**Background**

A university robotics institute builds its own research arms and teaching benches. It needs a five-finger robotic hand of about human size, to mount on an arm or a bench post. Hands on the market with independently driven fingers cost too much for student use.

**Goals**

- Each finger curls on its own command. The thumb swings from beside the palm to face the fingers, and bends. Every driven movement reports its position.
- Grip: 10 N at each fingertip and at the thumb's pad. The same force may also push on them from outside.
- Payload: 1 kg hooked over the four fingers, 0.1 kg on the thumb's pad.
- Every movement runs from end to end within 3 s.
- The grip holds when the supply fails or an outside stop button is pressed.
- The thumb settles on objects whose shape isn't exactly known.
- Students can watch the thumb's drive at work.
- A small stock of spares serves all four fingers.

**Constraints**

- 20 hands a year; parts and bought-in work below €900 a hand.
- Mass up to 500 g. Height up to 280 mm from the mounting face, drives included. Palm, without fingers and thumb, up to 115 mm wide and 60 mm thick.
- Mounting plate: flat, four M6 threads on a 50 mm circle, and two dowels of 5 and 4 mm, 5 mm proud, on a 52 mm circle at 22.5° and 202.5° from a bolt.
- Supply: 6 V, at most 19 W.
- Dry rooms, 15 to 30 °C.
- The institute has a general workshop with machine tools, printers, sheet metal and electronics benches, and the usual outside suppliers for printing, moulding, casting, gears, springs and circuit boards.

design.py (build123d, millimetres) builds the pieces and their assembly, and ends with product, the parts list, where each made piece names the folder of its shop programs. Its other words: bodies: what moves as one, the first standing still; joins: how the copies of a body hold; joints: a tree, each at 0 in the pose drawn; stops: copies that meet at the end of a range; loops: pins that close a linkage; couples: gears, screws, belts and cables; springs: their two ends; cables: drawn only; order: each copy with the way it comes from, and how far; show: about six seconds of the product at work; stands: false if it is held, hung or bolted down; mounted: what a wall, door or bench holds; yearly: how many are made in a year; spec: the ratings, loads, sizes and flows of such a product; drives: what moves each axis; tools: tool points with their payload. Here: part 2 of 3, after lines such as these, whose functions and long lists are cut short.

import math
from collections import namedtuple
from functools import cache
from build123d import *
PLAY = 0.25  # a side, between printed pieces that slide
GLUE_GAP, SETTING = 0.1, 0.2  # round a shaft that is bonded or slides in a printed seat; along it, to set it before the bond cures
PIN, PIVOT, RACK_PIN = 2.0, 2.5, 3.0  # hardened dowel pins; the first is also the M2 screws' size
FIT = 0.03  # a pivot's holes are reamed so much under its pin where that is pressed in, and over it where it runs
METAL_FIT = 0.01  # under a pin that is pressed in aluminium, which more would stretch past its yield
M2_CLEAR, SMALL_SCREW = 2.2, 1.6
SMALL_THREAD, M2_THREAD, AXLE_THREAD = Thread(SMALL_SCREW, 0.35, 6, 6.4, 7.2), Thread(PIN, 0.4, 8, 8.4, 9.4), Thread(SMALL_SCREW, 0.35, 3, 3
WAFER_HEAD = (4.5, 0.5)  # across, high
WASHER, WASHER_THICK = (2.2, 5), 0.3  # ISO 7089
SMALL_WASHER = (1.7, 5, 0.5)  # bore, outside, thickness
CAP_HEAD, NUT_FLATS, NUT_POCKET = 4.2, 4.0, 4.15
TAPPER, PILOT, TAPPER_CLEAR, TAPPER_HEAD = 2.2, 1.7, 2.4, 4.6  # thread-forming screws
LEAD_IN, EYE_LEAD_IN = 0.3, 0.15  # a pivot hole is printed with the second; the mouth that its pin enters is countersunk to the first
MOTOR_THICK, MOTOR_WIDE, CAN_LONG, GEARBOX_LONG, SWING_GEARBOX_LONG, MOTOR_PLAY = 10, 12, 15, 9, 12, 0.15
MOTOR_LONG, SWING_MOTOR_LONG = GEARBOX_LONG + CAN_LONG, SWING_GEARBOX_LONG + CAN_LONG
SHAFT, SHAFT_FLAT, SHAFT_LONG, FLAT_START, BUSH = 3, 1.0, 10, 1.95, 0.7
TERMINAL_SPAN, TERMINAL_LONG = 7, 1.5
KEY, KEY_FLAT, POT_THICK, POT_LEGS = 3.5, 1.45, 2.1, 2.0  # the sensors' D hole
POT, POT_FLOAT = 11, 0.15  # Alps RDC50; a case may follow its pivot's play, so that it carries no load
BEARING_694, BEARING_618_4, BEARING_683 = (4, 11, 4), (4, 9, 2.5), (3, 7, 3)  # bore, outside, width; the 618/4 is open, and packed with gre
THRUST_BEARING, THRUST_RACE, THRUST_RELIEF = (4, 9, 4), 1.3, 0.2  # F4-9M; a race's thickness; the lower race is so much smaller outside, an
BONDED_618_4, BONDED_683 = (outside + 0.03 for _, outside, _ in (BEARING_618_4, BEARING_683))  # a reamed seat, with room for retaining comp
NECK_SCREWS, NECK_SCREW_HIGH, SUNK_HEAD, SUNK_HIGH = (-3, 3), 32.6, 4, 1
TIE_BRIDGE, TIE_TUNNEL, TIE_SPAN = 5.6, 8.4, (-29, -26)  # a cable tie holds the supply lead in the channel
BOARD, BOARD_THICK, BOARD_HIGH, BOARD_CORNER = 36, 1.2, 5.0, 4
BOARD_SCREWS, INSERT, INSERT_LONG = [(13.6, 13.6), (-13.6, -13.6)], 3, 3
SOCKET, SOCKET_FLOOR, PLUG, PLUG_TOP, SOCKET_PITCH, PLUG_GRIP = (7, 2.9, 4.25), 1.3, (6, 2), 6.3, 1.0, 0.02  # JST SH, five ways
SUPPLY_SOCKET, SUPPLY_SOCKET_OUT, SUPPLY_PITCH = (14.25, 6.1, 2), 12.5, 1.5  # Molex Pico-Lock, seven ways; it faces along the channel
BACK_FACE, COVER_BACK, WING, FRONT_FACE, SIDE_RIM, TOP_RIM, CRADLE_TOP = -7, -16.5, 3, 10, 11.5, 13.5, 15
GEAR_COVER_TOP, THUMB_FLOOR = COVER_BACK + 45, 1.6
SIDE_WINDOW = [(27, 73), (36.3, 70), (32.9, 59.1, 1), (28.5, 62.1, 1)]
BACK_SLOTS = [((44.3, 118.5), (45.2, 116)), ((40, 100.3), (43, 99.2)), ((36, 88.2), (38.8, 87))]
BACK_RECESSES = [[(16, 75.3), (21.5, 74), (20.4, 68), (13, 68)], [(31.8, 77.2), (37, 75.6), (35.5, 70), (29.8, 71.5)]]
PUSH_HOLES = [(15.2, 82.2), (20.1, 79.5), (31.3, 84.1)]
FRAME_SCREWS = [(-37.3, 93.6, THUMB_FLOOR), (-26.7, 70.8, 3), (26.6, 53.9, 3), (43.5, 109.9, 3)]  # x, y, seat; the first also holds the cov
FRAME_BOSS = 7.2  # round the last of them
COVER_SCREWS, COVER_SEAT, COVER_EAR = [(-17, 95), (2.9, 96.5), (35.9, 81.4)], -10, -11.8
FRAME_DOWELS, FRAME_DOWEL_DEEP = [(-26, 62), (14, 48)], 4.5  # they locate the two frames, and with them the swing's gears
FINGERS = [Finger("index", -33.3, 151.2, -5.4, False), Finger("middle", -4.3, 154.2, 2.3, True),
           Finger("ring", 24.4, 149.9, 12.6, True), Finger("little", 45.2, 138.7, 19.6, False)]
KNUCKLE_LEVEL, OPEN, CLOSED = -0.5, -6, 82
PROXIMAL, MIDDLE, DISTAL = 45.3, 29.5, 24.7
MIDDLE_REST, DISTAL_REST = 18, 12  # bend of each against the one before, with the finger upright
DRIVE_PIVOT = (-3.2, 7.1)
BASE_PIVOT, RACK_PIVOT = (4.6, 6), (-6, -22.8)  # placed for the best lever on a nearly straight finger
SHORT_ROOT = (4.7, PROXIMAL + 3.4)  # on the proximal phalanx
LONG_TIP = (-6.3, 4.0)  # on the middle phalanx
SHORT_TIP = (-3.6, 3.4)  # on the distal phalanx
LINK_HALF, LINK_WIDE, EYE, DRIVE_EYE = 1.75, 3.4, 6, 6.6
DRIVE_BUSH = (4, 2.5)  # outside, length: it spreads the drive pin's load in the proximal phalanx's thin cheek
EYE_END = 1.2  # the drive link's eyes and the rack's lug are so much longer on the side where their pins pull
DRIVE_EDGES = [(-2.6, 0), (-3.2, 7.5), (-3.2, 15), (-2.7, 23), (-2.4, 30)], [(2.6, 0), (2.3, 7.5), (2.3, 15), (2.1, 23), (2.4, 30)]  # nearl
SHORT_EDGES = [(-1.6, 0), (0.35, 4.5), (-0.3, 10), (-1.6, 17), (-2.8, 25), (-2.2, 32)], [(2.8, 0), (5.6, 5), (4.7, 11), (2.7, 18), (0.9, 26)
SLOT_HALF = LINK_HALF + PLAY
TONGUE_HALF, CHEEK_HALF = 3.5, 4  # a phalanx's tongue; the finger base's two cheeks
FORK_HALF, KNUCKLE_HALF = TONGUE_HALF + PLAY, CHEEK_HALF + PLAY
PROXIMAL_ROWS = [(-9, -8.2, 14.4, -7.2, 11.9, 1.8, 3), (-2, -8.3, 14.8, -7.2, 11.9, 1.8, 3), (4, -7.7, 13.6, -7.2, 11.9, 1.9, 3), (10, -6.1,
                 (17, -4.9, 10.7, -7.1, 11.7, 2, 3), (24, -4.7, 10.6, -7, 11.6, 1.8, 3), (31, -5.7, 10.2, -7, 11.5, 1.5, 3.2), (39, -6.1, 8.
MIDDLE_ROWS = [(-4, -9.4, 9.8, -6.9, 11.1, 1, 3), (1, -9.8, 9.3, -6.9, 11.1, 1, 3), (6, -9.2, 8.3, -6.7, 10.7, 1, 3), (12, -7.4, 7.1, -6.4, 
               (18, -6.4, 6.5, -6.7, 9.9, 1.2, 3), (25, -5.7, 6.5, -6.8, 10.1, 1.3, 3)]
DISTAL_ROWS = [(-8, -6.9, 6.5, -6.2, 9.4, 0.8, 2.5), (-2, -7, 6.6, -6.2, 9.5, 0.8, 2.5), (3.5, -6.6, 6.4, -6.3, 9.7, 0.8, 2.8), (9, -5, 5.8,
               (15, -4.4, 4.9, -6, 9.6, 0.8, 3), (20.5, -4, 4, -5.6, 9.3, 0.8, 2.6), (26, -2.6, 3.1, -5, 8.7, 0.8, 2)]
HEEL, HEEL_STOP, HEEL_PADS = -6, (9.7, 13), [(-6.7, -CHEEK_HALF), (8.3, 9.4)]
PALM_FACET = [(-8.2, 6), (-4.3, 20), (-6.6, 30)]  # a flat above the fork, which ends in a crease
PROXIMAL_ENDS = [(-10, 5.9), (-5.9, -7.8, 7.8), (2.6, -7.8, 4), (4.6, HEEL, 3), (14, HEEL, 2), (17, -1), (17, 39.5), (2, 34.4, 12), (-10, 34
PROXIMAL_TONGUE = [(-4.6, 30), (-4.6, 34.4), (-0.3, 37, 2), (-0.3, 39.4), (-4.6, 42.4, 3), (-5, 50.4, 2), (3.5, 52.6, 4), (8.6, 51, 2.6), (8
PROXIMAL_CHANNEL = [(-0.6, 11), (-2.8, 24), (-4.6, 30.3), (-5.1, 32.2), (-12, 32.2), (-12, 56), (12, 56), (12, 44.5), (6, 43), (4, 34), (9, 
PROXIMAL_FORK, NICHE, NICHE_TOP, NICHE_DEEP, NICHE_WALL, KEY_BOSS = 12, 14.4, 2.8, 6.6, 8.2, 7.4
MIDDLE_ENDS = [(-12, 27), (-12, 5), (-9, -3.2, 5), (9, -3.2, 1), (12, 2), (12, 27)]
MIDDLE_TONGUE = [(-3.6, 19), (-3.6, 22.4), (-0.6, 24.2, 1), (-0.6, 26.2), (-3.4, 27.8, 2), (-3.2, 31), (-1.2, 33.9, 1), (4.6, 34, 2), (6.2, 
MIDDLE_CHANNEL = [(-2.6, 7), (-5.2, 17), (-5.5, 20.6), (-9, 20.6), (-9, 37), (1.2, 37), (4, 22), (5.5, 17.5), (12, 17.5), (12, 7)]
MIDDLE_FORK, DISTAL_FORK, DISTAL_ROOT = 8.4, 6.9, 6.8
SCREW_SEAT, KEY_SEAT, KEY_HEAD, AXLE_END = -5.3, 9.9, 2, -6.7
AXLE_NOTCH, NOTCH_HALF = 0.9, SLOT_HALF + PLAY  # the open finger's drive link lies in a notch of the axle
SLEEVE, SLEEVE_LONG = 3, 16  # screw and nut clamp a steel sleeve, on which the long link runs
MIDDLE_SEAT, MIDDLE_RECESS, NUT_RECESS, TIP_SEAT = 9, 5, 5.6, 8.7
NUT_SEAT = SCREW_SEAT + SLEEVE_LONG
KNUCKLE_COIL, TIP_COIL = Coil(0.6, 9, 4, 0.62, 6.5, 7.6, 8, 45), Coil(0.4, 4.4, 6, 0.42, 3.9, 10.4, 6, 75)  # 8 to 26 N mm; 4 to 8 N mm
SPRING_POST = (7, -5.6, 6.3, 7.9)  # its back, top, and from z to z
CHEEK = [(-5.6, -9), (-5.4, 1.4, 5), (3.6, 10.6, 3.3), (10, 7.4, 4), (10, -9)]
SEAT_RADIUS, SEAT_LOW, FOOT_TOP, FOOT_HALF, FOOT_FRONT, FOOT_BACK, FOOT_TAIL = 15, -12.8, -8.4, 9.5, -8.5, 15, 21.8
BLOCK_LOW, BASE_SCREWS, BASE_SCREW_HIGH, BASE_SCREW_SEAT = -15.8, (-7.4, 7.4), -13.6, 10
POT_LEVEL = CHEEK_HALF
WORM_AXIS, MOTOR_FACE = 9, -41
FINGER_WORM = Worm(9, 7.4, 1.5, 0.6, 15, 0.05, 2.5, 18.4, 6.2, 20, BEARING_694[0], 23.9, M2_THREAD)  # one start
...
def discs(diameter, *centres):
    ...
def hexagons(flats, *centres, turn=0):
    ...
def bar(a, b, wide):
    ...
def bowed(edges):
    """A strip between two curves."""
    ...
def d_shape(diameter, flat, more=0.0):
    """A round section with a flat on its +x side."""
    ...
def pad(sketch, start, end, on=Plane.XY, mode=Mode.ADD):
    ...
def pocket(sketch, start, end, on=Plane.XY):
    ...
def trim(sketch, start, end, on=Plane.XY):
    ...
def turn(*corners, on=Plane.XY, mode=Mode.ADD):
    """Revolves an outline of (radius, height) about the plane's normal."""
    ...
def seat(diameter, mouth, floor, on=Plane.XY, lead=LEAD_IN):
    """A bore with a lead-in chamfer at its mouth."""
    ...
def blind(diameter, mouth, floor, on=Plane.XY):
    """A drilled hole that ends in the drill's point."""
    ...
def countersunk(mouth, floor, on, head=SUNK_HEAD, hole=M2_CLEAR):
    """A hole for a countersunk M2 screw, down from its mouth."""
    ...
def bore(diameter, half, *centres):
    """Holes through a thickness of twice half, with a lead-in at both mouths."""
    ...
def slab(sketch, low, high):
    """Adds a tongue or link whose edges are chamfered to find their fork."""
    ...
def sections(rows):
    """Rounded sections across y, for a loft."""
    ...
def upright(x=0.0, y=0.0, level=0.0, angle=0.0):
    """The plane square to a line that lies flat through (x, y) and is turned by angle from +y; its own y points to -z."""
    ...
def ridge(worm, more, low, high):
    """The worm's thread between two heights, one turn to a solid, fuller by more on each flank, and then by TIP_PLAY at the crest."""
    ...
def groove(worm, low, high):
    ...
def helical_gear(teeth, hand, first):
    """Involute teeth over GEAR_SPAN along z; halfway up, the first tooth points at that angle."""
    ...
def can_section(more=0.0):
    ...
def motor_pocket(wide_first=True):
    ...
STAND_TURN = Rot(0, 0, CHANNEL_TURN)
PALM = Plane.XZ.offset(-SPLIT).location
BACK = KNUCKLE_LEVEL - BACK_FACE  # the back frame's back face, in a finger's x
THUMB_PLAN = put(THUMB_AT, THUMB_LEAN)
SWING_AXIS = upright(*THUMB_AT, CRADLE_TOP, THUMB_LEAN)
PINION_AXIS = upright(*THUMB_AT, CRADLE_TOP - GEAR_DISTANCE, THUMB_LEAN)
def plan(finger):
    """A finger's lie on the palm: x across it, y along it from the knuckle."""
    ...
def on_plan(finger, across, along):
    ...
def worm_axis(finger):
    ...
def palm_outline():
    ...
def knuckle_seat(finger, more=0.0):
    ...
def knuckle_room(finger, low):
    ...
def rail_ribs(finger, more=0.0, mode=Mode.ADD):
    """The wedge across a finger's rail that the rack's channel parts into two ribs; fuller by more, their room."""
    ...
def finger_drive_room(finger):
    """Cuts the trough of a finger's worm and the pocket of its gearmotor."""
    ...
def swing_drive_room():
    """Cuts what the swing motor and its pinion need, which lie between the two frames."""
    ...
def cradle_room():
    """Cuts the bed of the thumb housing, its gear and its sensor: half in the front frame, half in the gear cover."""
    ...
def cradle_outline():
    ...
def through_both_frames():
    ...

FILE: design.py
def make_back_frame():
    with BuildPart() as frame:
        pad(palm_outline(), BACK_FACE, 0)
        for finger in FINGERS:
            pad(plan(finger) * rect(-FOOT_HALF, FOOT_HALF, RAIL_TOP, FOOT_TOP), BACK_FACE, 0)
        # Openings between the rails, braced by crossed ribs
        for left, right in zip(FINGERS, FINGERS[1:]):
            side = [(RAIL_HALF, RAIL_TOP - 0.5), (RAIL_HALF, HOOD_TOP + 1)]
            if right is not FINGERS[-1]:
                side += [(BLOCK_HALF, MOTOR_FACE), (BLOCK_HALF, HOOD_WEB)]
            opening = outline(*[on_plan(left, x, y) for x, y in side], *[on_plan(right, -x, y) for x, y in side[::-1]])
            for a, b in ((-18.5, -35), (-35, -18.5)):
                opening -= bar(on_plan(left, RAIL_HALF - 0.6, a), on_plan(right, 0.6 - RAIL_HALF, b), 2.2)
            pocket(opening, BACK_FACE, 0)
        for finger in FINGERS:
            rail_ribs(finger)
        pocket(discs(FRAME_BOSS + 2 * PLAY, FRAME_SCREWS[-1]), 0, RIB_HIGH)
        through_both_frames()
        pocket(outline(*SIDE_WINDOW), BACK_FACE, 0)
        for slot in BACK_SLOTS:
            pocket(bar(*slot, 1.4), BACK_FACE, RIB_HIGH)
        for recess in BACK_RECESSES:
            pocket(outline(*recess), -1.5, 0)
        pocket(discs(PIN, *PUSH_HOLES), BACK_FACE, 0)
        for centre in FRAME_DOWELS:
            seat(PIVOT - FIT, 0, BACK_FACE, Plane(origin=(*centre, 0)))
        for finger in FINGERS:
            axis, lie = worm_axis(finger), plan(finger)
            bearing_low = MOTOR_FACE + FINGER_WORM.collar_end
            pocket(knuckle_seat(finger), BACK_FACE, RIB_HIGH)
            pocket(knuckle_room(finger, FOOT_TOP), BACK_FACE, 0)
            pocket(lie * discs(PILOT, *[(x, BASE_SCREW_HIGH) for x in BASE_SCREWS]), BACK_FACE, 0)
            # Bearing housing; only the shoulder under the ring is open at the back, for the worm's collar
            pad(discs(HOUSING), HOUSING_LOW, HOUSING_TOP, axis)
            seat(BEARING_694[1], HOUSING_TOP, SHOULDER_TOP, axis)
            pocket(discs(BEARING_694[1] + 2 * LEAD_IN), HOUSING_TOP, FOOT_TOP, axis)
            gap = FINGER_WORM.collar / 2 + PLAY
            pocket(discs(SHOULDER_BORE) + rect(-gap, gap, 0, HOUSING), HOUSING_LOW, bearing_low, axis)
            finger_drive_room(finger)
            # Rail: two lips between the rack's flange and its toothed block, and the way in below them
            half = RACK_HALF + PLAY
            pocket(lie * rect(-half, half, RACK_END + RACK_ENTRY - PLAY, FOOT_TOP), KNUCKLE_LEVEL - LIPS[0], RIB_HIGH)
            pocket(lie * rect(-SLOT_HALF, SLOT_HALF, LIPS_END, HOUSING_LOW), BACK_FACE, 0)
            pocket(lie * rect(-half, half, LIPS_END, HOUSING_LOW), BACK_FACE, KNUCKLE_LEVEL - LIPS[1])
            pocket(lie * rect(-half, half, RACK_TEETH_END + RACK_ENTRY - PLAY, LIPS_END), BACK_FACE, 0)
        # Holder of the swing motor
        pad(THUMB_PLAN * rect(-8, 8, GEAR_SPAN[1] + 1, SWING_MOTOR_FACE + SWING_MOTOR_LONG + 1, 2), BACK_FACE - 1.2, BACK_FACE)
        swing_drive_room()
        pocket(THUMB_PLAN * rect(*PLUG_WAY, *BACK_SLOT, 0.8), BACK_FACE, 0)  # cable way
        for x, y, angle in BACK_TIES:  # tunnels for cable ties
            pocket(discs(TIE_TUNNEL) - discs(TIE_BRIDGE), -TIE_WIDE / 2, TIE_WIDE / 2, upright(x, y, BACK_FACE, angle))
        pocket(discs(TAPPER_CLEAR, FRAME_SCREWS[0]), BACK_FACE, 0)
        pocket(discs(PILOT, *FRAME_SCREWS[1:], *COVER_SCREWS), BACK_FACE, 0)
    return frame.part


def make_motor_cover():
    with BuildPart() as cover:
        hood = outline((-BLOCK_HALF, BACK - WORM_AXIS), (BLOCK_HALF, BACK - WORM_AXIS), (BLOCK_HALF, HOOD_BACK - 1.4), (BLOCK_HALF - 1.4, HOOD_BACK), (1.4 - BLOCK_HALF, HOOD_BACK),
                       (-BLOCK_HALF, HOOD_BACK - 1.4))
        duct = rect(SENSOR_LANE - DUCT / 2, SENSOR_LANE + DUCT / 2, SENSOR_BACK - WORM_AXIS - WIRE / 2, HOOD_BACK + 1)
        guard = Pos(SENSOR_LANE, 0) * rect(-DUCT / 2 - DUCT_WALL, DUCT / 2 + DUCT_WALL, SENSOR_BACK - WORM_AXIS - WIRE / 2 - DUCT_WALL, HOOD_BACK)
        wall = rect(GUARD_WALL, RAIL_HALF, BACK - WORM_AXIS, HOOD_BACK)
        for finger in FINGERS:
            pad(hood, HOOD_END, HOOD_TOP, worm_axis(finger))
            pad(hood & rect(-6.6, 6.6, 5.2, 8), HOOD_TOP, HOOD_LIP, worm_axis(finger))
            pad(guard + wall, HOOD_TOP, HOUSING_LOW - PLAY, worm_axis(finger))  # the wires' guard, on a wall that stands on the rail
        for left, right in zip(FINGERS, FINGERS[1:]):
            tops = (-45, HOOD_TOP) if right is FINGERS[-1] else (HOOD_WEB, HOOD_WEB)
            pad(outline(on_plan(left, 7, HOOD_END), on_plan(right, -7, HOOD_END), on_plan(right, -7, tops[1]), on_plan(left, 7, tops[0])), BACK_FACE, COVER_BACK + 1.6)
        pad(bar(FRAME_SCREWS[0][:2], on_plan(FINGERS[0], -5, -57), 5.6), BACK_FACE, COVER_EAR)
        pad(bar(COVER_SCREWS[-1], on_plan(FINGERS[-1], 5, -57), 6), BACK_FACE, COVER_SEAT)
        for finger in FINGERS:
            finger_drive_room(finger)
            pocket(centred(TERMINAL_SPAN + 3, 6), HOOD_END - 1, MOTOR_FACE - MOTOR_LONG, worm_axis(finger))
            pocket(duct, HOOD_END - 1, BLOCK_LOW, worm_axis(finger))
        pocket(discs(PILOT, FRAME_SCREWS[0]), BACK_FACE, COVER_EAR)
        pocket(discs(TAPPER_CLEAR, *COVER_SCREWS), BACK_FACE, COVER_SEAT)
        pocket(discs(TAPPER_HEAD - 0.2, *COVER_SCREWS), COVER_SEAT, COVER_BACK)
    return cover.part


# ================================================================ fingers

ACROSS = Plane(origin=(0, 0, 0), x_dir=(0, 0, -1), z_dir=(1, 0, 0))  # sketches seen from the back: x is -z, y is y

def make_finger_base(tail=False):
    worm = upright(WORM_AXIS)
    with BuildPart() as base:
        # Curved foot, with a block that hangs behind the frame
        foot = discs(2 * SEAT_RADIUS, (0, SEAT_LOW + SEAT_RADIUS)) & rect(-FOOT_HALF, FOOT_HALF, -20, FOOT_TOP)
        pad(foot, FOOT_FRONT, FOOT_TAIL if tail else FOOT_BACK, ACROSS)
        trim(rect(FOOT_FRONT, FOOT_TAIL if tail else FOOT_BACK, -FOOT_HALF - 1, FOOT_HALF + 1, 5), -20, 0, upright())
        pad(rect(BACK - WORM_AXIS, FOOT_BACK - WORM_AXIS, -FOOT_HALF, FOOT_HALF) & discs(2 * FOOT_HALF + 2, (FOOT_BACK - WORM_AXIS - FOOT_HALF - 1.2, 0)), BLOCK_LOW, FOOT_TOP, worm)
        # Boss and recess for the worm's thrust bearing; the recess is open toward the frame, so that the finger goes on from behind
        floor, half = MOTOR_FACE + THRUST_LOW + THRUST_BEARING[2], THRUST_RECESS / 2
        pad(discs(THRUST_BOSS), floor, FOOT_TOP, worm)
        pocket(discs(THRUST_RECESS) + rect(BACK - WORM_AXIS, 0, -half, half), BLOCK_LOW, floor, worm)
        for side in (1, -1):
            slab(outline(*CHEEK), *sorted((side * SLOT_HALF, side * CHEEK_HALF)))
        front, back = (turned((x, HEEL), OPEN - 1) for x in HEEL_STOP)
        for span in HEEL_PADS:  # the phalanx's heel takes a knock on the open finger off the rack
            pad(outline((front[0], FOOT_TOP), (back[0], FOOT_TOP), back, front), *span)
        pad(rect(POT / 2 + POT_FLOAT, POT / 2 + 1.2, -2.5, 1), POT_LEVEL, POT_LEVEL + 1.5)  # keeps the sensor from turning
        back, top, *span = SPRING_POST
        pad(rect((KNUCKLE_COIL.mean + KNUCKLE_COIL.wire) / 2, back, FOOT_TOP, top), *span)
        pocket(outline((-SLOT_HALF, 0), (SLOT_HALF, 0), (SLOT_HALF, -9), (3.8, -13), (-3.8, -13), (-SLOT_HALF, -9)), FOOT_FRONT - 1, -1.6, ACROSS)
        bore(KEY + FIT, CHEEK_HALF)
        bore(PIVOT - FIT, CHEEK_HALF, BASE_PIVOT)
        screws = [(z, BASE_SCREW_HIGH) for z in BASE_SCREWS]
        pocket(discs(TAPPER_CLEAR, *screws), BACK, BASE_SCREW_SEAT, ACROSS)
        for z, y in screws:
            pocket(Pos(z + math.copysign(2, z), y - 2) * centred(TAPPER_HEAD + 4, TAPPER_HEAD + 4, TAPPER_HEAD / 2), BASE_SCREW_SEAT, FOOT_TAIL, ACROSS)
        pocket(rect(SENSOR_BACK - 1.4, SENSOR_BACK + WIRE, -FOOT_HALF, DUCT / 2 - SENSOR_LANE), BLOCK_LOW, FOOT_TOP, upright())  # the sensor's wires are laid in from the side
    return base.part


def make_tailed_finger_base():
    return make_finger_base(tail=True)


def end_edges(part, low, high):
    """The edges round a phalanx's cut ends: those that lie wholly below low or above high."""
    ends = [f for f in part.faces() if f.bounding_box().max.Y < low or f.bounding_box().min.Y > high]
    return [e for e in part.edges() if sum(any(e.is_same(g) for g in f.edges()) for f in ends) == 1]


def coil_top(coil):
    return coil.low + coil.turns * coil.pitch + coil.wire


def coil_room(coil, mouth=FORK_HALF, on=Plane.XY):
    """Cuts the pocket of a torsion spring, and the slot that its moving leg presses on."""
    outer = coil.mean + coil.wire
    pocket(discs(outer + 0.5) + rect(outer / 2 - coil.wire - 0.7, outer / 2, 0, coil.moving + 0.5), mouth, coil_top(coil) + 0.15, on)


def make_proximal_phalanx():
    with BuildPart() as phalanx:
        loft(sections(PROXIMAL_ROWS))
        trim(outline(*PROXIMAL_ENDS), -20, 20)
        fillet(end_edges(phalanx.part, 5, 30), 1.2)
        pocket(outline(*PALM_FACET), -20, 20)
        slab(outline(*PROXIMAL_TONGUE), -TONGUE_HALF, TONGUE_HALF)
        pocket(rect(-20, 20, -20, PROXIMAL_FORK), -KNUCKLE_HALF, KNUCKLE_HALF)
        pocket(outline(*PROXIMAL_CHANNEL), -SLOT_HALF, SLOT_HALF)
        # Niche for the sensor and the spring, and the boss that holds the axle's head
        pocket(discs(NICHE), KNUCKLE_HALF, NICHE_DEEP)
        pocket(rect(-20, 20, -20, NICHE_TOP), KNUCKLE_HALF, NICHE_WALL)
        coil_room(KNUCKLE_COIL, KNUCKLE_HALF)
        pad(discs(KEY_BOSS), POT_LEVEL + POT_THICK + PLAY, KEY_SEAT)
        pocket(hexagons(NUT_POCKET), KEY_SEAT, 20)
        seat(KEY - FIT, KEY_SEAT, 0, lead=EYE_LEAD_IN)
        seat(KEY - FIT, -KNUCKLE_HALF, AXLE_END, lead=EYE_LEAD_IN)
        pocket(discs(WAFER_HEAD[0] + 0.2), -20, AXLE_END)
        pocket(discs(PIVOT - FIT, DRIVE_PIVOT), -20, 20)
        pocket(discs(DRIVE_BUSH[0] - FIT, DRIVE_PIVOT), -20, -KNUCKLE_HALF)
        bore(PIVOT - FIT, TONGUE_HALF, SHORT_ROOT)
        bore(PIVOT + FIT, TONGUE_HALF, PIP)
    return phalanx.part


def make_middle_phalanx():
    with BuildPart() as phalanx:
        loft(sections(MIDDLE_ROWS))
        trim(outline(*MIDDLE_ENDS), -20, 20)
        pocket(discs(2 * (DISTAL_ROOT + 2.6), (0, MIDDLE + 1.4)), -20, 20)
        fillet(end_edges(phalanx.part, 5, 18), 0.7)
        slab(outline(*MIDDLE_TONGUE), -TONGUE_HALF, TONGUE_HALF)
        pocket(rect(-20, 20, -20, MIDDLE_FORK), -FORK_HALF, FORK_HALF)
        pocket(outline(*MIDDLE_CHANNEL), -SLOT_HALF, SLOT_HALF)
        leg = (TIP_COIL.mean + TIP_COIL.wire) / 2
        pocket(put(DIP, DISTAL_REST) * rect(leg - 1.2, leg, -TIP_COIL.fixed - 0.5, 0), TONGUE_HALF, TIP_COIL.low + TIP_COIL.wire + 0.4)  # for the tip spring's leg
        bore(PIN + FIT, TONGUE_HALF, DIP)
        pocket(discs(CAP_HEAD, (0, 0), LONG_TIP), -20, SCREW_SEAT)
        pocket(discs(MIDDLE_RECESS), MIDDLE_SEAT, 20)
        pocket(discs(NUT_RECESS, LONG_TIP), NUT_SEAT, 20)
        seat(PIVOT - FIT, MIDDLE_SEAT, SCREW_SEAT, lead=EYE_LEAD_IN)
        seat(SLEEVE - FIT, NUT_SEAT, SCREW_SEAT, Plane(origin=(*LONG_TIP, 0)), EYE_LEAD_IN)
    return phalanx.part


def make_distal_phalanx():
    with BuildPart() as phalanx:
        loft(sections(DISTAL_ROWS))
        trim(discs(2 * DISTAL_ROOT) + outline((-DISTAL_ROOT, 0), (DISTAL_ROOT, 0), (9, 12), (2.6, DISTAL, 4), (-2.2, DISTAL, 2), (-9, 13)), -20, 20)
        trim(outline((-10.2, -9), (6.6, -9), (6.6, 12), (5.6, DISTAL + 0.1, 5.5), (-9.3, DISTAL + 0.1, 5.5), (-10.2, 12)), -20, 20, ACROSS)
        pocket(rect(-20, 20, -20, DISTAL_FORK), -FORK_HALF, FORK_HALF)
        coil_room(TIP_COIL)
        pocket(outline((2.5, 0.7), (5, -8), (-9, -8), (-9, -3), (0, -1)), FORK_HALF, TIP_COIL.low + TIP_COIL.wire + 0.3)  # the fixed leg swings here
        pocket(discs(CAP_HEAD, (0, 0), SHORT_TIP), TIP_SEAT, 20)
        for centre in (0, 0), SHORT_TIP:
            seat(PIN - FIT, TIP_SEAT, -20, Plane(origin=(*centre, 0)), EYE_LEAD_IN)
    return phalanx.part


def link(shank, eye, half, *pins):
    """A flat link with an eye round each of its pins, which are given by place and diameter."""
    with BuildPart() as part:
        pad(shank + discs(eye, *[at for at, _ in pins]), -half, half)
        for at, diameter in pins:
            bore(diameter + FIT, half, at)
    return part.part


LONG_PINS, SHORT_PINS, DRIVE_PINS = ([((0, 0), lower), ((0, long), upper)] for lower, long, upper in ((PIVOT, LONG_LINK, SLEEVE), (PIVOT, SHORT_LINK, PIN), (RACK_PIN, DRIVE_LINK, PIVOT)))


def make_long_link():
    return link(bar((0, 0), (0, LONG_LINK), LINK_WIDE), EYE, LINK_HALF, *LONG_PINS)


def make_short_link():
    return link(bowed(SHORT_EDGES), EYE, LINK_HALF, *SHORT_PINS)


def make_drive_link():
    top = (0, DRIVE_LINK)
    with BuildPart() as part:
        pad(bowed(DRIVE_EDGES) + bar((0, -EYE_END), (0, 0), DRIVE_EYE) + bar(top, (0, DRIVE_LINK + EYE_END), DRIVE_EYE), -RACK_HALF, RACK_HALF)
        side = [(RACK_HALF, -5), (RACK_HALF, 7.4), (LINK_HALF, 12.4), (LINK_HALF, DRIVE_LINK + 5)]
        trim(outline(*side, *[(-z, y) for z, y in side[::-1]]), -10, 10, ACROSS)
        pocket(rect(-10, 10, -10, DRIVE_EYE / 2 + EYE_END + 0.6), -LUG_HALF - PLAY, LUG_HALF + PLAY)
        bore(RACK_PIN + FIT, RACK_HALF)
        bore(PIVOT + FIT, LINK_HALF, top)
    return part.part


def make_drive_bush():
    """Pressed in the proximal phalanx from outside; the drive pin slides in from the other end."""
    (outside, long), inner = DRIVE_BUSH, (PIVOT + FIT) / 2
    r = outside / 2
    with BuildPart() as bush:
        turn((inner, 0), (r, 0), (r, long - 0.2), (r - 0.2, long), (inner + EYE_LEAD_IN, long), (inner, long - EYE_LEAD_IN))
    return bush.part


def make_coil(coil):
    """A torsion spring with its fixed leg toward -y and its moving leg toward +y."""
    r, top = coil.mean / 2, coil_top(coil)
    with BuildPart() as spring:
        pad(discs(coil.mean + coil.wire) - discs(coil.mean - coil.wire), coil.low, top)
        for level, reach in ((coil.low + coil.wire / 2, -coil.fixed), (top - coil.wire / 2, coil.moving)):
            pad(discs(coil.wire - 0.02), 0, reach, upright(r, 0, level))
    return spring.part


def make_knuckle_spring():
    return make_coil(KNUCKLE_COIL)


def make_tip_spring():
    return make_coil(TIP_COIL)


def make_swing_spring():
    return make_coil(SWING_COIL)


def make_worm(worm, chamfer=(0.5, 0.5)):
    """Stands on the gearbox's face; the N20 shaft's flat lies toward +x."""
    crest, journal, (deep, long) = worm.outer / 2, worm.journal / 2, chamfer
    with BuildPart() as part:
        turn((0, worm.start), (crest - deep, worm.start), (crest, worm.start + long), (crest, worm.end - long), (crest - deep, worm.end), (0, worm.end))
        for one in groove(worm, worm.start, worm.end):
            add(one, mode=Mode.SUBTRACT, clean=False)
        pad(discs(worm.root - 0.6), BUSH + SETTING, worm.start)
        turn((0, worm.end), (worm.collar / 2, worm.end), (worm.collar / 2, worm.collar_end), (journal, worm.collar_end), (journal, worm.top - LEAD_IN), (journal - LEAD_IN, worm.top), (0, worm.top))
        seat(SHAFT + GLUE_GAP, BUSH + SETTING, FLAT_START + SETTING)
        pocket(d_shape(SHAFT, SHAFT_FLAT, GLUE_GAP), FLAT_START, SHAFT_LONG + 2 * SETTING)
        blind(worm.thread.d - worm.thread.pitch, worm.top, worm.top - worm.thread.drilled)  # printed at the core's size, and tapped
    return part.part


def make_finger_worm():
    return make_worm(FINGER_WORM)


def cut_rack_teeth(worm, at, low, high):
    """Cuts a half nut for the worm that stands at that plane, between two heights on it."""
    pocket(discs(worm.root + 2 * TIP_PLAY), low - 1, high + 1, at)
    for end, inward in ((low, 1), (high, -1)):
        deep = (worm.outer - worm.root) / 2
        turn((0, end), (worm.outer / 2 + TIP_PLAY + 0.1, end), (worm.root / 2 + 0.1, end + inward * deep * 0.6), (0, end + inward * deep * 0.6), on=at, mode=Mode.SUBTRACT)
    for one in ridge(worm, worm.backlash, low, high):
        add(at.location * one, mode=Mode.SUBTRACT, clean=False)


def make_finger_rack():
    with BuildPart() as rack:
        pad(rect(LIPS[1] + RAIL_PLAY, BACK + 0.3, RACK_TEETH_END, RACK_TOP), -RACK_HALF, RACK_HALF)
        cut_rack_teeth(FINGER_WORM, upright(WORM_AXIS, MOTOR_FACE), RACK_TEETH_END - MOTOR_FACE, RACK_TOP - MOTOR_FACE)
        pad(rect(0, LIPS[1] + RAIL_PLAY, RACK_TEETH_END, RACK_TOP), -LINK_HALF, LINK_HALF)
        (x, y), r, sole, (face, top) = RACK_PIVOT, DRIVE_EYE / 2, LIPS[0] - RAIL_PLAY, RACK_BUTTRESS
        pad(outline((sole, RACK_NOSE, LEAD_IN), (RACK_FLANGE + 0.6, RACK_NOSE), (RACK_FLANGE, RACK_NOSE - 0.6), (RACK_FLANGE, top, 1), (face, top), (face, top - 0.8),
                    (RACK_FLANGE + 0.6, RACK_END), (sole, RACK_END)), -RACK_HALF, RACK_HALF)
        pad(outline((x - r, y + r + EYE_END, r), (x - r, top + 2), (face, top - 0.8), (0, top - 0.8), (0, y + r + EYE_END)), -LUG_HALF, LUG_HALF)
        bore(RACK_PIN - METAL_FIT, LUG_HALF, RACK_PIVOT)
    return rack.part


KEY_NECK, AXLE_LONG, AXLE_CHAMFER = KEY_SEAT - NICHE_DEEP, KEY_SEAT - AXLE_END, 0.2


def make_knuckle_axle():
    """Pressed through both cheeks of the phalanx, clocked by its hexagon and secured by the knuckle screw."""
    r = KEY / 2
    with BuildPart() as axle:
        pad(hexagons(NUT_FLATS), 0, KEY_HEAD)
        turn((0, 0), (r, 0), (r, AXLE_CHAMFER - AXLE_LONG), (r - AXLE_CHAMFER, -AXLE_LONG), (0, -AXLE_LONG))
        pocket(rect(KEY_FLAT, KEY, -KEY, KEY), -AXLE_LONG, -KEY_NECK)
        pocket(rect(-KEY, -AXLE_NOTCH, -KEY, KEY), -KEY_SEAT - NOTCH_HALF, NOTCH_HALF - KEY_SEAT)
        pocket(discs(AXLE_THREAD.d), -AXLE_LONG, AXLE_THREAD.tapped - AXLE_LONG)  # tapped
        blind(AXLE_THREAD.d - AXLE_THREAD.pitch, -AXLE_LONG, AXLE_THREAD.drilled - AXLE_LONG)
    return axle.part


# ================================================================ thumb

UP = upright()
THUMB_SLOT_HALF = THUMB_LINK_HALF + PLAY
CRANK_ROOM = CRANK_HALF + PLAY
THUMB_TIP = carried((0, THUMB_PROXIMAL), THUMB_ROOT, THUMB_REST)
LOOP_PIN = carried(LOOP_ROOT, THUMB_ROOT, THUMB_REST)
TIP_PIN = turned((LOOP_TIP[0], LOOP_TIP[1] - THUMB_PROXIMAL), -THUMB_TIP_REST)  # on the distal phalanx
RACK_LINK = math.dist(THUMB_RACK_PIN, CRANK_PIN)
SPRING_LONG = math.dist(SPRING_ROOT, SPRING_TIP) + (PEG_GROOVE[0] + PIN) / 2  # inside its hooks
SPRING_WAY = heading(SPRING_ROOT, SPRING_TIP)
RACK_LINK_PINS, LOOP_PINS = [((0, 0), PIN), ((0, RACK_LINK), PIN)], [(LOOP_ROOT, PIN), (LOOP_TIP, PIN)]


def housing_top():
    return discs(BARREL) + rect(GUIDE, -2, -GUIDE_HALF, GUIDE_HALF, 1.5) + rect(CAP_BOSS, -6, -GUIDE_HALF, GUIDE_HALF, 2) + bar((0, 0), CAP_SCREWS[1], CAP_EAR)


def make_thumb_housing():
    motor_end, gear_foot = THUMB_MOTOR_FACE - MOTOR_LONG, SWING_POT + POT_THICK + 0.3
    with BuildPart() as housing:
        add(UP.location * helical_gear(GEAR_TEETH, 1, 90 - SWING))
        pad(discs(BARREL - 3), GEAR_SPAN[1], GEAR_SPAN[1] + 0.6, UP)
        pad(discs(BARREL), GEAR_SPAN[1] + 0.6, BARREL_TOP, UP)
        coil_room(SWING_COIL, GEAR_SPAN[0], UP.rotated((0, 180 - SWING, 0)))
        pad(discs(SWING_HUB), gear_foot, GEAR_SPAN[1], UP)
        pad(rect(GUIDE, -2, -GUIDE_HALF, GUIDE_HALF, 1.5), GUIDE_LOW, BARREL_TOP, UP)
        pad(housing_top(), CAP_BOSS_LOW, BARREL_TOP, UP)
        pad(rect(*SWING_LUG[:2], -SWING_LUG[2], 0), *SWING_LUG_SPAN, UP)
        for side in (1, -1):
            pad(outline(*THUMB_CHEEK), side * CRANK_ROOM, side * CHEEK_OUT)
        pad(rect(THUMB_KNUCKLE[0] + POT / 2 + POT_FLOAT, GUIDE, -3, 3), -CHEEK_OUT - 1.8, -CHEEK_OUT)  # keeps the sensor from turning
        # Gearmotor, worm and rack go in from the top
        pocket(motor_pocket(False), motor_end, BARREL_TOP, UP)
        loft([UP.offset(BARREL_TOP + more - 0.5).location * centred(MOTOR_THICK + 2 * (MOTOR_PLAY + more), MOTOR_WIDE + 2 * (MOTOR_PLAY + more)) for more in (0, 0.5)], mode=Mode.SUBTRACT)
        pocket(centred(3, TERMINAL_SPAN + 5), motor_end - 2.4, motor_end, UP)
        pocket(discs(CAP_HUB + 0.3), THUMB_MOTOR_FACE, BARREL_TOP, UP)
        pocket(rect(GROOVE_BACK, GROOVE_FRONT, -GROOVE_HALF, GROOVE_HALF), GROOVE_END, BARREL_TOP, UP)
        pocket(rect(GROOVE_BACK - PLAY, GROOVE_FRONT + PLAY, -GROOVE_HALF, GROOVE_HALF), GUIDE_LOW + 1, GROOVE_END, UP)
        pocket(rect(-20, -MOTOR_THICK / 2, -CRANK_ROOM, CRANK_ROOM), CRADLE_STEP, BARREL_TOP, UP)
        pocket(rect(-1, 1, MOTOR_WIDE / 2 - 1, HOUSING_LANE + 0.45), motor_end - 2.4, HOUSING_WINDOW[1], UP)  # the wires' way
        pocket(rect(-1, 1, MOTOR_WIDE / 2, BARREL), *HOUSING_WINDOW, UP)
        pocket(rect(GUIDE, 1, GUIDE_HALF, BARREL), HOUSING_WINDOW[0] - 1, HOUSING_WINDOW[1], UP)
        pocket(d_shape(KEY, KEY_FLAT, GLUE_GAP), gear_foot, LOWER_SHAFT_SPAN[1], UP)
        pocket(discs(M2_CLEAR, *CAP_SCREWS), CAP_BOSS_LOW, BARREL_TOP, UP)
        pocket(discs(INSERT + GLUE_GAP, *CAP_SCREWS), BARREL_TOP - CAP_INSERT, BARREL_TOP, UP)
        for (diameter, _), side in zip(KNUCKLE_SHAFT_STEPS, (-1, 1)):
            seat(diameter + FIT, side * CHEEK_OUT, 0, Plane(origin=(*THUMB_KNUCKLE, 0)), EYE_LEAD_IN)
        pocket(discs(PIN + 0.3, THUMB_RACK_PIN), 0, BARREL)
        pocket(discs(PIN + 0.3, CRANK_PIN), -BARREL, BARREL)  # the pin is driven out through here to change the motor
    return housing.part


CAP_BEARING = THUMB_MOTOR_FACE + THUMB_WORM.collar_end
BRACKET_FLOOR = UPPER_BEARING + BEARING_683[2] + SETTING


def make_housing_cap():
    with BuildPart() as cap:
        pad(housing_top(), BARREL_TOP, CAP_TOP, UP)
        pad(centred(MOTOR_THICK, MOTOR_WIDE, 1) + discs(CAP_HUB), CAP_BEARING, BARREL_TOP, UP)
        shoulder = CAP_BEARING + BEARING_618_4[2]
        seat(BONDED_618_4, CAP_BEARING, shoulder, UP)
        pocket(discs(CAP_RELIEF[0]), shoulder, shoulder + CAP_RELIEF[1], UP)
        pocket(discs(5.2), CAP_BEARING, CAP_TOP, UP)
        seat(UPPER_FOOT[0] + GLUE_GAP, CAP_TOP, CAP_TOP - UPPER_FOOT[1], UP)
        for centre in CAP_SCREWS:
            countersunk(CAP_TOP, BARREL_TOP, Plane(UP.location * Pos(*centre)), CAP_SUNK[0] + 0.1)
    return cap.part


def make_thumb_bracket():
    (left_x, left_y, left), (right_x, right_y, right) = [(x, y, level - CRADLE_TOP) for x, y, level in BRACKET_SCREWS]
    with BuildPart() as bracket:
        pad(outline((-9, -right), (-9, -6, 4), (8, -6, 4), (8, -right)), *BRACKET_PLATE, UP)
        pad(discs(BRACKET_BOSS), BRACKET_PLATE[1], BRACKET_TOP, UP)
        fillet(bracket.edges().filter_by(GeomType.CIRCLE).sort_by(Axis.Y)[-1], 0.6)
        pad(outline((7, BRACKET_PLATE[0]), (CRADLE_OUT, BRACKET_PLATE[0]), (CRADLE_OUT, BRACKET_TOP, 2.5), (8, BRACKET_TOP, 2.5), (8, BRACKET_PLATE[1]), (7, BRACKET_PLATE[1])), right, 0)
        pad(bar((left_x, left_y), (left_x + 6, left_y), 5.6), left, left + BRACKET_EAR)
        pad(rect(-6, -2, BRACKET_PLATE[1], BRACKET_TOP - 0.6), left + BRACKET_EAR, 0)
        seat(BONDED_683, BRACKET_PLATE[0], BRACKET_FLOOR, UP)
        pocket(discs(5.2), UPPER_BEARING, BRACKET_FLOOR + 1, UP)
        pocket(discs(TAPPER_CLEAR, (left_x, left_y), (right_x, right_y)), -10, 0)
        pocket(discs(TAPPER_HEAD, (right_x, right_y)), right + BRACKET_EAR, 0)
    return bracket.part

def make_gear_cover():
    with BuildPart() as cover:
        pad(cradle_outline(), CRADLE_TOP, GEAR_COVER_TOP)
        fillet(cover.edges().filter_by(Axis.Z).group_by(Axis.Y)[-2], 3)
        fillet(cover.edges().group_by(Axis.Z)[-1], 2.5)
        cradle_room()
        pilot = discs(PILLOW + 2 * PILLOW_PLAY) + rect(0, TUNNEL[0], -PILLOW_GATE, 0)
        pocket(pilot, LOWER_BEARING - PLAY, SWING_POT, SWING_AXIS)  # the bearing's seat pilots the cover, whose end wall shuts the bearing in
        pocket(discs(2 * (SWING_LUG[2] + 0.7)), SWING_LUG_SPAN[0] - 0.5, SWING_LUG_SPAN[1] + 0.4, SWING_AXIS)
        pocket(THUMB_PLAN * discs(TAPPER_CLEAR, *GEAR_COVER_SCREWS), CRADLE_TOP, GEAR_COVER_SEAT)
        pocket(THUMB_PLAN * discs(TAPPER_HEAD - 0.2, *GEAR_COVER_SCREWS), GEAR_COVER_SEAT, GEAR_COVER_TOP)
    return cover.part


def make_swing_pinion():
    """Its z is the swing axis's height; the motor's shaft comes from above."""
    with BuildPart() as pinion:
        add(helical_gear(PINION_TEETH, -1, -90 + 180 / PINION_TEETH))
        pad(discs(6.4), GEAR_SPAN[1], SWING_MOTOR_FACE - BUSH - SETTING)
        seat(SHAFT + GLUE_GAP, SWING_MOTOR_FACE - BUSH - SETTING, SWING_MOTOR_FACE - FLAT_START - SETTING)
        pocket(Rot(0, 0, 90) * d_shape(SHAFT, SHAFT_FLAT, GLUE_GAP), GEAR_SPAN[0], SWING_MOTOR_FACE - FLAT_START)
    return pinion.part


UPPER_SHAFT_STEPS = [UPPER_FOOT, (UPPER_COLLAR, UPPER_BEARING - CAP_TOP), (JOURNAL, BEARING_683[2] + 0.3)]  # diameter, length
LOWER_SHAFT_STEPS = [(KEY, LOWER_SHAFT_SPAN[1] - LOWER_BEARING - BEARING_683[2]), (JOURNAL, LOWER_BEARING + BEARING_683[2] - LOWER_SHAFT_SPAN[0])]
KNUCKLE_SHAFT_STEPS = [(KEY, CHEEK_OUT + POT_THICK + 0.2 + CRANK_HALF), (2.5, CHEEK_OUT - CRANK_HALF)]
SHAFT_CHAMFER = 0.25


def shaft(steps, flat):
    """A stepped shaft up from z = 0."""
    corners, z = [], 0
    for diameter, length in steps:
        corners += [(diameter / 2, z), (diameter / 2, z + length)]
        z += length
    first, last = corners[0][0], corners[-1][0]
    with BuildPart() as part:
        turn((0, 0), (first - SHAFT_CHAMFER, 0), (first, SHAFT_CHAMFER), *corners[1:-1], (last, z - SHAFT_CHAMFER), (last - SHAFT_CHAMFER, z), (0, z))
        if flat:
            pocket(rect(KEY_FLAT, KEY, -KEY, KEY), 0, z)
    return part.part


def make_upper_shaft():
    with BuildPart() as part:
        add(shaft(UPPER_SHAFT_STEPS, False))
        blind(UPPER_RECESS[0], 0, UPPER_RECESS[1])
    return part.part


def make_lower_shaft():
    return shaft(LOWER_SHAFT_STEPS, True)


def make_knuckle_shaft():
    return shaft(KNUCKLE_SHAFT_STEPS, True)


def make_spring_peg():
    return shaft(PEG_STEPS, False)


def make_thumb_worm():
    return make_worm(THUMB_WORM, THUMB_WORM_CHAMFER)


def make_thumb_rack():
    (low, high), (x, y) = THUMB_RACK_SPAN, THUMB_RACK_PIN
    back, front, foot = GROOVE_BACK + RAIL_PLAY, GROOVE_FRONT - RAIL_PLAY, y - SMALL_EYE / 2
    with BuildPart() as rack:
        pad(rect(front, THUMB_RACK_FACE, -THUMB_RACK_HALF, THUMB_RACK_HALF), low, high, UP)
        pad(rect(back, front, PLAY - GROOVE_HALF, GROOVE_HALF - PLAY), foot, high, UP)  # the plate that slides in the grooves
        pocket(discs(THUMB_WORM.outer + 2 * TIP_PLAY + 0.2) + rect(GROOVE_FRONT - PLAY, 0, -THUMB_RACK_HALF, THUMB_RACK_HALF), foot, low, UP)  # clear of worm and gearbox
        cut_rack_teeth(THUMB_WORM, upright(0, THUMB_MOTOR_FACE), low - THUMB_MOTOR_FACE, high - THUMB_MOTOR_FACE)
        pad(discs(SMALL_EYE, THUMB_RACK_PIN) + outline((back, foot), (x, foot), *THUMB_RACK_WEB, (back, THUMB_RACK_WEB_TOP)), -CRANK_HALF, CRANK_HALF)
        pocket(rect(-20, back, -20, high), -THUMB_SLOT_HALF, THUMB_SLOT_HALF)
        bore(PIN - FIT, CRANK_HALF, THUMB_RACK_PIN)
    return rack.part


def make_rack_link():
    return link(bar((0, 0), (0, RACK_LINK), 3), SMALL_EYE, THUMB_LINK_HALF, *RACK_LINK_PINS)


def make_thumb_crank():
    eyes = CRANK_PIN, LOOP_PIN, THUMB_ROOT
    with BuildPart() as crank:
        body = discs(7, THUMB_KNUCKLE) + outline(*eyes[:2], step(THUMB_KNUCKLE, 4.5, 185), THUMB_ROOT, step(THUMB_KNUCKLE, 3, 300))
        for eye in eyes:
            body += bar(THUMB_KNUCKLE, eye, SMALL_EYE)
        pad(body, -CRANK_HALF, CRANK_HALF)
        pocket(bar(step(CRANK_PIN, 4, 100), step(CRANK_PIN, 8, 280), SMALL_EYE + 2) + discs(SMALL_EYE + 2.2, LOOP_PIN), -THUMB_SLOT_HALF, THUMB_SLOT_HALF)
        pocket(Pos(*THUMB_KNUCKLE) * d_shape(KEY, KEY_FLAT, GLUE_GAP), -CRANK_HALF, CRANK_HALF)
        bore(PIN - FIT, CRANK_HALF, CRANK_PIN, LOOP_PIN)
        bore(PIN + FIT, CRANK_HALF, THUMB_ROOT)
    return crank.part


def make_thumb_link():
    with BuildPart() as part:
        add(link(bowed(LOOP_EDGES), SMALL_EYE, THUMB_LINK_HALF, *LOOP_PINS))
        beside_springs = outline(*[step(step(SPRING_ROOT, along, SPRING_WAY), SPRING_OUTER / 2 + out, SPRING_WAY - 90) for along, out in ((0, 0.4), (0, 10), (50, 10), (50, 0.4))])
        pad(bowed(LOOP_EDGES) & rect(0, 12, *LOOP_RIB) & beside_springs, -LOOP_RIB_HIGH, LOOP_RIB_HIGH)  # two flanges stiffen the bow
        bore(PIVOT - FIT, THUMB_LINK_HALF, SPRING_ROOT)
    return part.part


SHOULDER_CORNER = step(step((0, 0), THUMB_HUB, SHOULDER_SLOPE + 90), THUMB_SHOULDER, SHOULDER_SLOPE)  # from the tip joint


def make_thumb_proximal():
    tip = (0, THUMB_PROXIMAL)
    way = heading((0, 0), LOOP_ROOT) + 90
    rest = step(LOOP_ROOT, SMALL_EYE / 2, way)
    corner = carried(SHOULDER_CORNER, tip, 0)
    with BuildPart() as phalanx:
        loft(sections(THUMB_PROXIMAL_ROWS))
        sides = outline((-2.3, -0.7), (1.2, -2.1), (3.6, 1.2), (7.4, 4.6), (12, 15), (12, corner[1] - 4.6), corner, step(tip, THUMB_HUB, SHOULDER_SLOPE + 90),
                        step(tip, THUMB_HUB, 165), (-9, 41), (-9, 20))
        trim(sides + discs(2 * THUMB_HUB, (0, 0), tip), -20, 20)
        # The fork at the root; its roof is the stop on which the springs hold the crank's lug
        pocket(outline((-10, -5), (14, -5), step(rest, 7, way - 90), step(rest, 1.5, way + 90), (-10, 4.6)), -CRANK_ROOM, CRANK_ROOM)
        pocket(rect(1.8, 12, 0, 11.5), -THUMB_SLOT_HALF, THUMB_SLOT_HALF)
        mouth = outline((-10, 58.6), (0, 58.6), (3, 55), (14, 54), (14, 70), (-10, 70))
        pocket(outline(*THUMB_HOLLOW) + mouth, -THUMB_TONGUE_HALF - PLAY, THUMB_TONGUE_HALF + PLAY)
        pocket(discs(PIN - FIT, (0, 0), tip), -20, 20)
        # The springs hook on a screw, which comes from the hidden side
        pocket(discs(SUNK_HEAD, SPRING_TIP), -20, SPRING_SCREW_SEAT)
        countersunk(-SPRING_SCREW_SEAT, -SPRING_SCREW_SEAT - SPRING_SCREW - 0.5, Plane(origin=(*SPRING_TIP, 0), z_dir=(0, 0, -1)), hole=PILOT)
    return phalanx.part


def make_thumb_distal():
    clear = THUMB_HUB + PLAY
    slope = heading((0, 0), SHOULDER_CORNER) - math.degrees(math.asin(clear / math.hypot(*SHOULDER_CORNER))) + TIP_RANGE - THUMB_TIP_REST
    start = step((0, 0), clear, slope + 90)
    with BuildPart() as phalanx:
        loft(sections(THUMB_DISTAL_ROWS))
        trim(outline((-6, 0), (-3.2, -3.6, 3), (2, -3.6, 3), (10.2, 2.6, 1), (9, 9), (4, THUMB_DISTAL - 1.2), (-2.2, THUMB_DISTAL + 0.3, 1.5), (-6, 24)), -20, 20)
        trim(outline((-10, -6), (10, -6), (10, 20), (7.7, THUMB_DISTAL + 0.3, 3.5), (-7.7, THUMB_DISTAL + 0.3, 3.5), (-10, 20)), -20, 20, ACROSS)
        # The tongue's shoulders meet the proximal phalanx at the end of the bend
        shoulder = discs(2 * clear) + outline(start, step(start, 14, slope), (14, -8), (-8, -8), step((-clear, 0), 6, 200), (-clear, 0))
        for side in (1, -1):
            pocket(shoulder, side * THUMB_TONGUE_HALF, side * 20)
        pocket(bar(TIP_PIN, step(TIP_PIN, 10, -56), SMALL_EYE + 1.2) + bar(TIP_PIN, step(TIP_PIN, 10, -15), SMALL_EYE + 1.2), -THUMB_SLOT_HALF, THUMB_SLOT_HALF)
        bore(PIN + FIT, THUMB_TONGUE_HALF)
        pocket(discs(PIN - FIT, TIP_PIN), -20, 20)
    return phalanx.part


def make_thumb_spring():
    with BuildPart() as spring:
        pad(discs(SPRING_OUTER) - discs(SPRING_OUTER - 2 * SPRING_WIRE), 0, SPRING_LONG)
    return spring.part


def make_driver_board():
    with BuildPart() as board:
        pad(centred(BOARD, BOARD, BOARD_CORNER) - discs(M2_CLEAR, *BOARD_SCREWS), 0, BOARD_THICK)
    return board.part


# ================================================================ bought parts

def make_gearbox(long):
    """N20: three brass plates on two posts, with spur stages between; the output face is z = 0."""
    with BuildPart() as gearbox:
        for top in (0, -5.1, 0.9 - long):
            pad(centred(MOTOR_THICK, MOTOR_WIDE, 0.6), top - 0.9, top)
        pad(discs(2.4, (3.4, 4.4), (-3.4, -4.4)), -long, 0)
        pad(discs(6.6) + discs(5, (-2.2, 3)) + discs(4.6, (2.3, -3.2)), -4.6, -0.9)
        pad(discs(5.4, (-1.6, 2.8), (1.8, -2.8)), 0.9 - long, -6.4)
        pad(discs(4), 0, BUSH)
        pocket(discs(SHAFT + 0.04), -3, BUSH)
    return gearbox.part


def make_motor_can(gearbox_long):
    end = -gearbox_long - CAN_LONG
    with BuildPart() as can:
        pad(can_section(), end, -gearbox_long)
        for side in (1, -1):
            pad(Pos(0, side * TERMINAL_SPAN / 2) * centred(1.5, 0.4), end - TERMINAL_LONG, end)
    return can.part


def make_output_shaft():
    with BuildPart() as output:
        pad(discs(SHAFT), -3, FLAT_START)
        pad(d_shape(SHAFT, SHAFT_FLAT), FLAT_START, SHAFT_LONG)
    return output.part


def make_pot():
    """A hollow-shaft potentiometer's case, lying on z = 0 with its three legs toward -y."""
    half = POT / 2
    with BuildPart() as pot:
        side = [(0.75 * half, -half), (half, -0.75 * half), (half, half / 2), (half / 2, half)]
        pad(outline(*side, *[(-x, y) for x, y in side[::-1]]), 0, POT_THICK)
        for x in (-half / 2, 0, half / 2):
            pad(rect(x - 0.35, x + 0.35, -half - POT_LEGS, -half), POT_THICK / 2 - 0.15, POT_THICK / 2 + 0.15)
        pocket(discs(KEY + 1.2), 0, POT_THICK)
        pocket(discs(KEY + 2.2), 0.6, POT_THICK - 0.6)
    return pot.part


def make_pot_rotor():
    with BuildPart() as rotor:
        pad(discs(KEY + 1.14), 0.1, POT_THICK - 0.1)
        pad(discs(KEY + 2.1), 0.63, POT_THICK - 0.63)
        pocket(d_shape(KEY, KEY_FLAT), 0, POT_THICK)
    return rotor.part


def make_ring(inner, outer, width):
    with BuildPart() as ring:
        pad(discs(outer) - discs(inner), 0, width)
    return ring.part


def make_thrust_race():
    """The thrust bearing's lower race, which turns with the worm."""
    inner, outer, _ = THRUST_BEARING
    return make_ring(inner, outer - THRUST_RELIEF, THRUST_RACE)


def make_thrust_bearing():
    inner, outer, high = THRUST_BEARING
    with BuildPart() as bearing:
        pad(discs(outer) - discs(inner + THRUST_RELIEF), high - THRUST_RACE, high)
        pad(discs(outer - THRUST_RELIEF) - discs(inner + THRUST_RELIEF), THRUST_RACE, high - THRUST_RACE)
    return bearing.part


def make_cap_screw(length, size=PIN, head=3.8):
    r, rim = size / 2, head / 2
    with BuildPart() as screw:
        turn((0, -length), (0.75 * r, -length), (r, r / 4 - length), (r, 0), (rim, 0), (rim, 0.9 * size), (rim - 0.15, size), (0, size))
        pocket(hexagons(1.5), 0.45 * size, size)
    return screw.part


def make_tapping_screw(length):
    with BuildPart() as screw:
        turn((0, -length), (0.2, -length), (TAPPER / 2, 1.76 - length), (TAPPER / 2, 0), (2.1, 0), (2.1, 1.06), (1.4, 1.83), (0, 1.83))
        pocket(centred(2.2, 0.5) + centred(0.5, 2.2), 0.85, 1.83)
    return screw.part


def make_sunk_screw(length, head=SUNK_HEAD, high=SUNK_HIGH):
    with BuildPart() as screw:
        turn((0, -length), (0.75, -length), (PIN / 2, 0.25 - length), (PIN / 2, -high), (head / 2, 0), (0, 0))
        pocket(hexagons(1.3), -0.8, 0)
    return screw.part


def make_pan_screw(length):
    with BuildPart() as screw:
        turn((0, -length), (0.75, -length), (PIN / 2, 0.25 - length), (PIN / 2, 0), (2, 0), (2, 0.7), (1.2, 1.6), (0, 1.6))
        pocket(centred(2, 0.5) + centred(0.5, 2), 0.7, 1.6)
    return screw.part


def make_wafer_screw():
    (head, high), r, length = WAFER_HEAD, AXLE_THREAD.d / 2, AXLE_THREAD.long
    with BuildPart() as screw:
        turn((0, -length), (0.75 * r, -length), (r, r / 4 - length), (r, 0), (head / 2, 0), (head / 2, high - 0.1), (head / 2 - 0.1, high), (0, high))
        pocket(centred(1.8, 0.45) + centred(0.45, 1.8), 0.1, high)
    return screw.part


def make_nut():
    with BuildPart() as nut:
        pad(hexagons(NUT_FLATS), 0, 1.6)
        turn((1, 0), (2, 0), (2.4, 0.3), (2.4, 1.3), (2, 1.6), (1, 1.6), mode=Mode.INTERSECT)
    return nut.part


def make_pin(diameter, length):
    r = diameter / 2
    with BuildPart() as pin:
        turn((0, 0), (r - 0.2, 0), (r, 0.2), (r, length - 0.2), (r - 0.2, length), (0, length))
    return pin.part


def plug_section(more=0.0):
    """The plug's body, with the rib that keys it."""
    return centred(PLUG[0] + more, PLUG[1] + more) + Pos(2, PLUG[1] / 2) * centred(0.8 + more, 1)


def make_lead_socket():
    with BuildPart() as socket:
        pad(centred(*SOCKET[:2]), 0, SOCKET[2])
        pocket(plug_section(), SOCKET_FLOOR, SOCKET[2])
    return socket.part


def make_lead_plug():
    with BuildPart() as plug:
        pad(plug_section(PLUG_GRIP), SOCKET_FLOOR, SOCKET[2])
        pad(centred(PLUG[0], SOCKET[1]), SOCKET[2], PLUG_TOP)
        pocket(discs(WIRE + 0.15, *[(k * SOCKET_PITCH, 0) for k in range(-2, 3)]), PLUG_TOP - 1, PLUG_TOP)
    return plug.part


def make_supply_socket():
    """Stands on z = 0 and opens toward +y."""
    wide, deep, high = SUPPLY_SOCKET
    with BuildPart() as socket:
        pad(centred(wide, deep), 0, high)
        pocket(rect(-5.6, 5.6, -deep / 2 + 1.6, deep / 2), 0.3, high - 0.3)
        for k in range(-3, 4):
            pad(Pos(k * SUPPLY_PITCH, 0) * rect(-0.2, 0.2, -deep / 2, 1), 0.8, 1.1)
    return socket.part


# ================================================================ places

FLIP = Rot(180, 0, 0)
SWING_FRAME = PALM * put(THUMB_AT, THUMB_LEAN, CRADLE_TOP)
MODULE = SWING_FRAME * Rot(0, SWING, 0)
THUMB_MOTOR = MODULE * upright(0, THUMB_MOTOR_FACE).location
SWING_MOTOR = PALM * PINION_AXIS.offset(SWING_MOTOR_FACE).location * FLIP * Rot(0, 0, -90)
THUMB_BONE = MODULE * put(THUMB_ROOT, THUMB_REST)
THUMB_END = MODULE * put(THUMB_TIP, THUMB_REST + THUMB_TIP_REST)
SPRINGS_AT = [THUMB_BONE * upright(*step(SPRING_ROOT, -PEG_GROOVE[0] / 2, SPRING_WAY), side * SPRING_LEVEL, SPRING_WAY - 90).location for side in (-1, 1)]
SWING_SPRING_AT = SWING_FRAME * UP.location * Rot(0, 0, 180)
THUMB_POT = MODULE * put(THUMB_KNUCKLE, 0, -CHEEK_OUT - POT_THICK)
SWING_POT_AT = SWING_FRAME * UP.offset(SWING_POT).location
BOARD_AT = Pos(0, 0, BOARD_HIGH)
SUPPLY_AT = BOARD_AT * STAND_TURN * Pos(-SUPPLY_SOCKET_OUT, 0) * Rot(0, 0, -90) * FLIP
Places = namedtuple("Places", "base middle distal drive long short motor")


def places(finger):
    base = PALM * plan(finger) * Pos(0, 0, KNUCKLE_LEVEL) * Rot(0, 90, 0)
    motor = base * upright(WORM_AXIS, MOTOR_FACE).location
    return Places(base, *[base * put(*link) for link in FINGER_POSE], motor)


HAND = [places(finger) for finger in FINGERS]
MOTORS = [*[h.motor for h in HAND], THUMB_MOTOR]

if __name__ == "__main__":
    proximal, middle, distal = make_proximal_phalanx(), make_middle_phalanx(), make_distal_phalanx()
    drive_link, drive_bush, long_link, short_link = make_drive_link(), make_drive_bush(), make_long_link(), make_short_link()
    finger_base, tailed_base, rack, worm, axle = make_finger_base(), make_tailed_finger_base(), make_finger_rack(), make_finger_worm(), make_knuckle_axle()
    gearbox, can, output = make_gearbox(GEARBOX_LONG), make_motor_can(GEARBOX_LONG), make_output_shaft()
    thumb_spring, knuckle_screw, base_pin, rack_pin = make_thumb_spring(), make_wafer_screw(), make_pin(PIVOT, 2 * CHEEK_HALF), make_pin(RACK_PIN, 7)
    pot, rotor, nut, neck_screw, cap_insert = make_pot(), make_pot_rotor(), make_nut(), make_sunk_screw(14), make_ring(PIN, INSERT, -CAP_INSERT)
    knuckle_spring, tip_spring, sleeve, middle_screw = make_knuckle_spring(), make_tip_spring(), make_ring(2.1, SLEEVE, SLEEVE_LONG), make_pan_screw(18)
    washer, small_washer = make_ring(*WASHER, WASHER_THICK), make_ring(*SMALL_WASHER)
    inner_694, outer_694 = make_ring(BEARING_694[0], 6.6, BEARING_694[2]), make_ring(6.7, *BEARING_694[1:])
    thrust_race, thrust_bearing = make_thrust_race(), make_thrust_bearing()
    inner_683, outer_683 = make_ring(BEARING_683[0], 4.3, BEARING_683[2]), make_ring(4.4, *BEARING_683[1:])
    cap_screw = {length: make_cap_screw(length) for length in (4, M2_THREAD.long)}
    tapper = {length: make_tapping_screw(length) for length in (9.5, 13)}
    pin, pivot = {length: make_pin(PIN, length) for length in (6, 12, 14, 18, 20)}, {length: make_pin(PIVOT, length) for length in (7, 14, 18)}
    lead_socket, lead_plug, insert = make_lead_socket(), make_lead_plug(), make_ring(PIN, INSERT, -INSERT_LONG)
    lid_screw, small_screw = make_sunk_screw(8, *CAP_SUNK), make_cap_screw(SMALL_THREAD.long, SMALL_SCREW, 3)
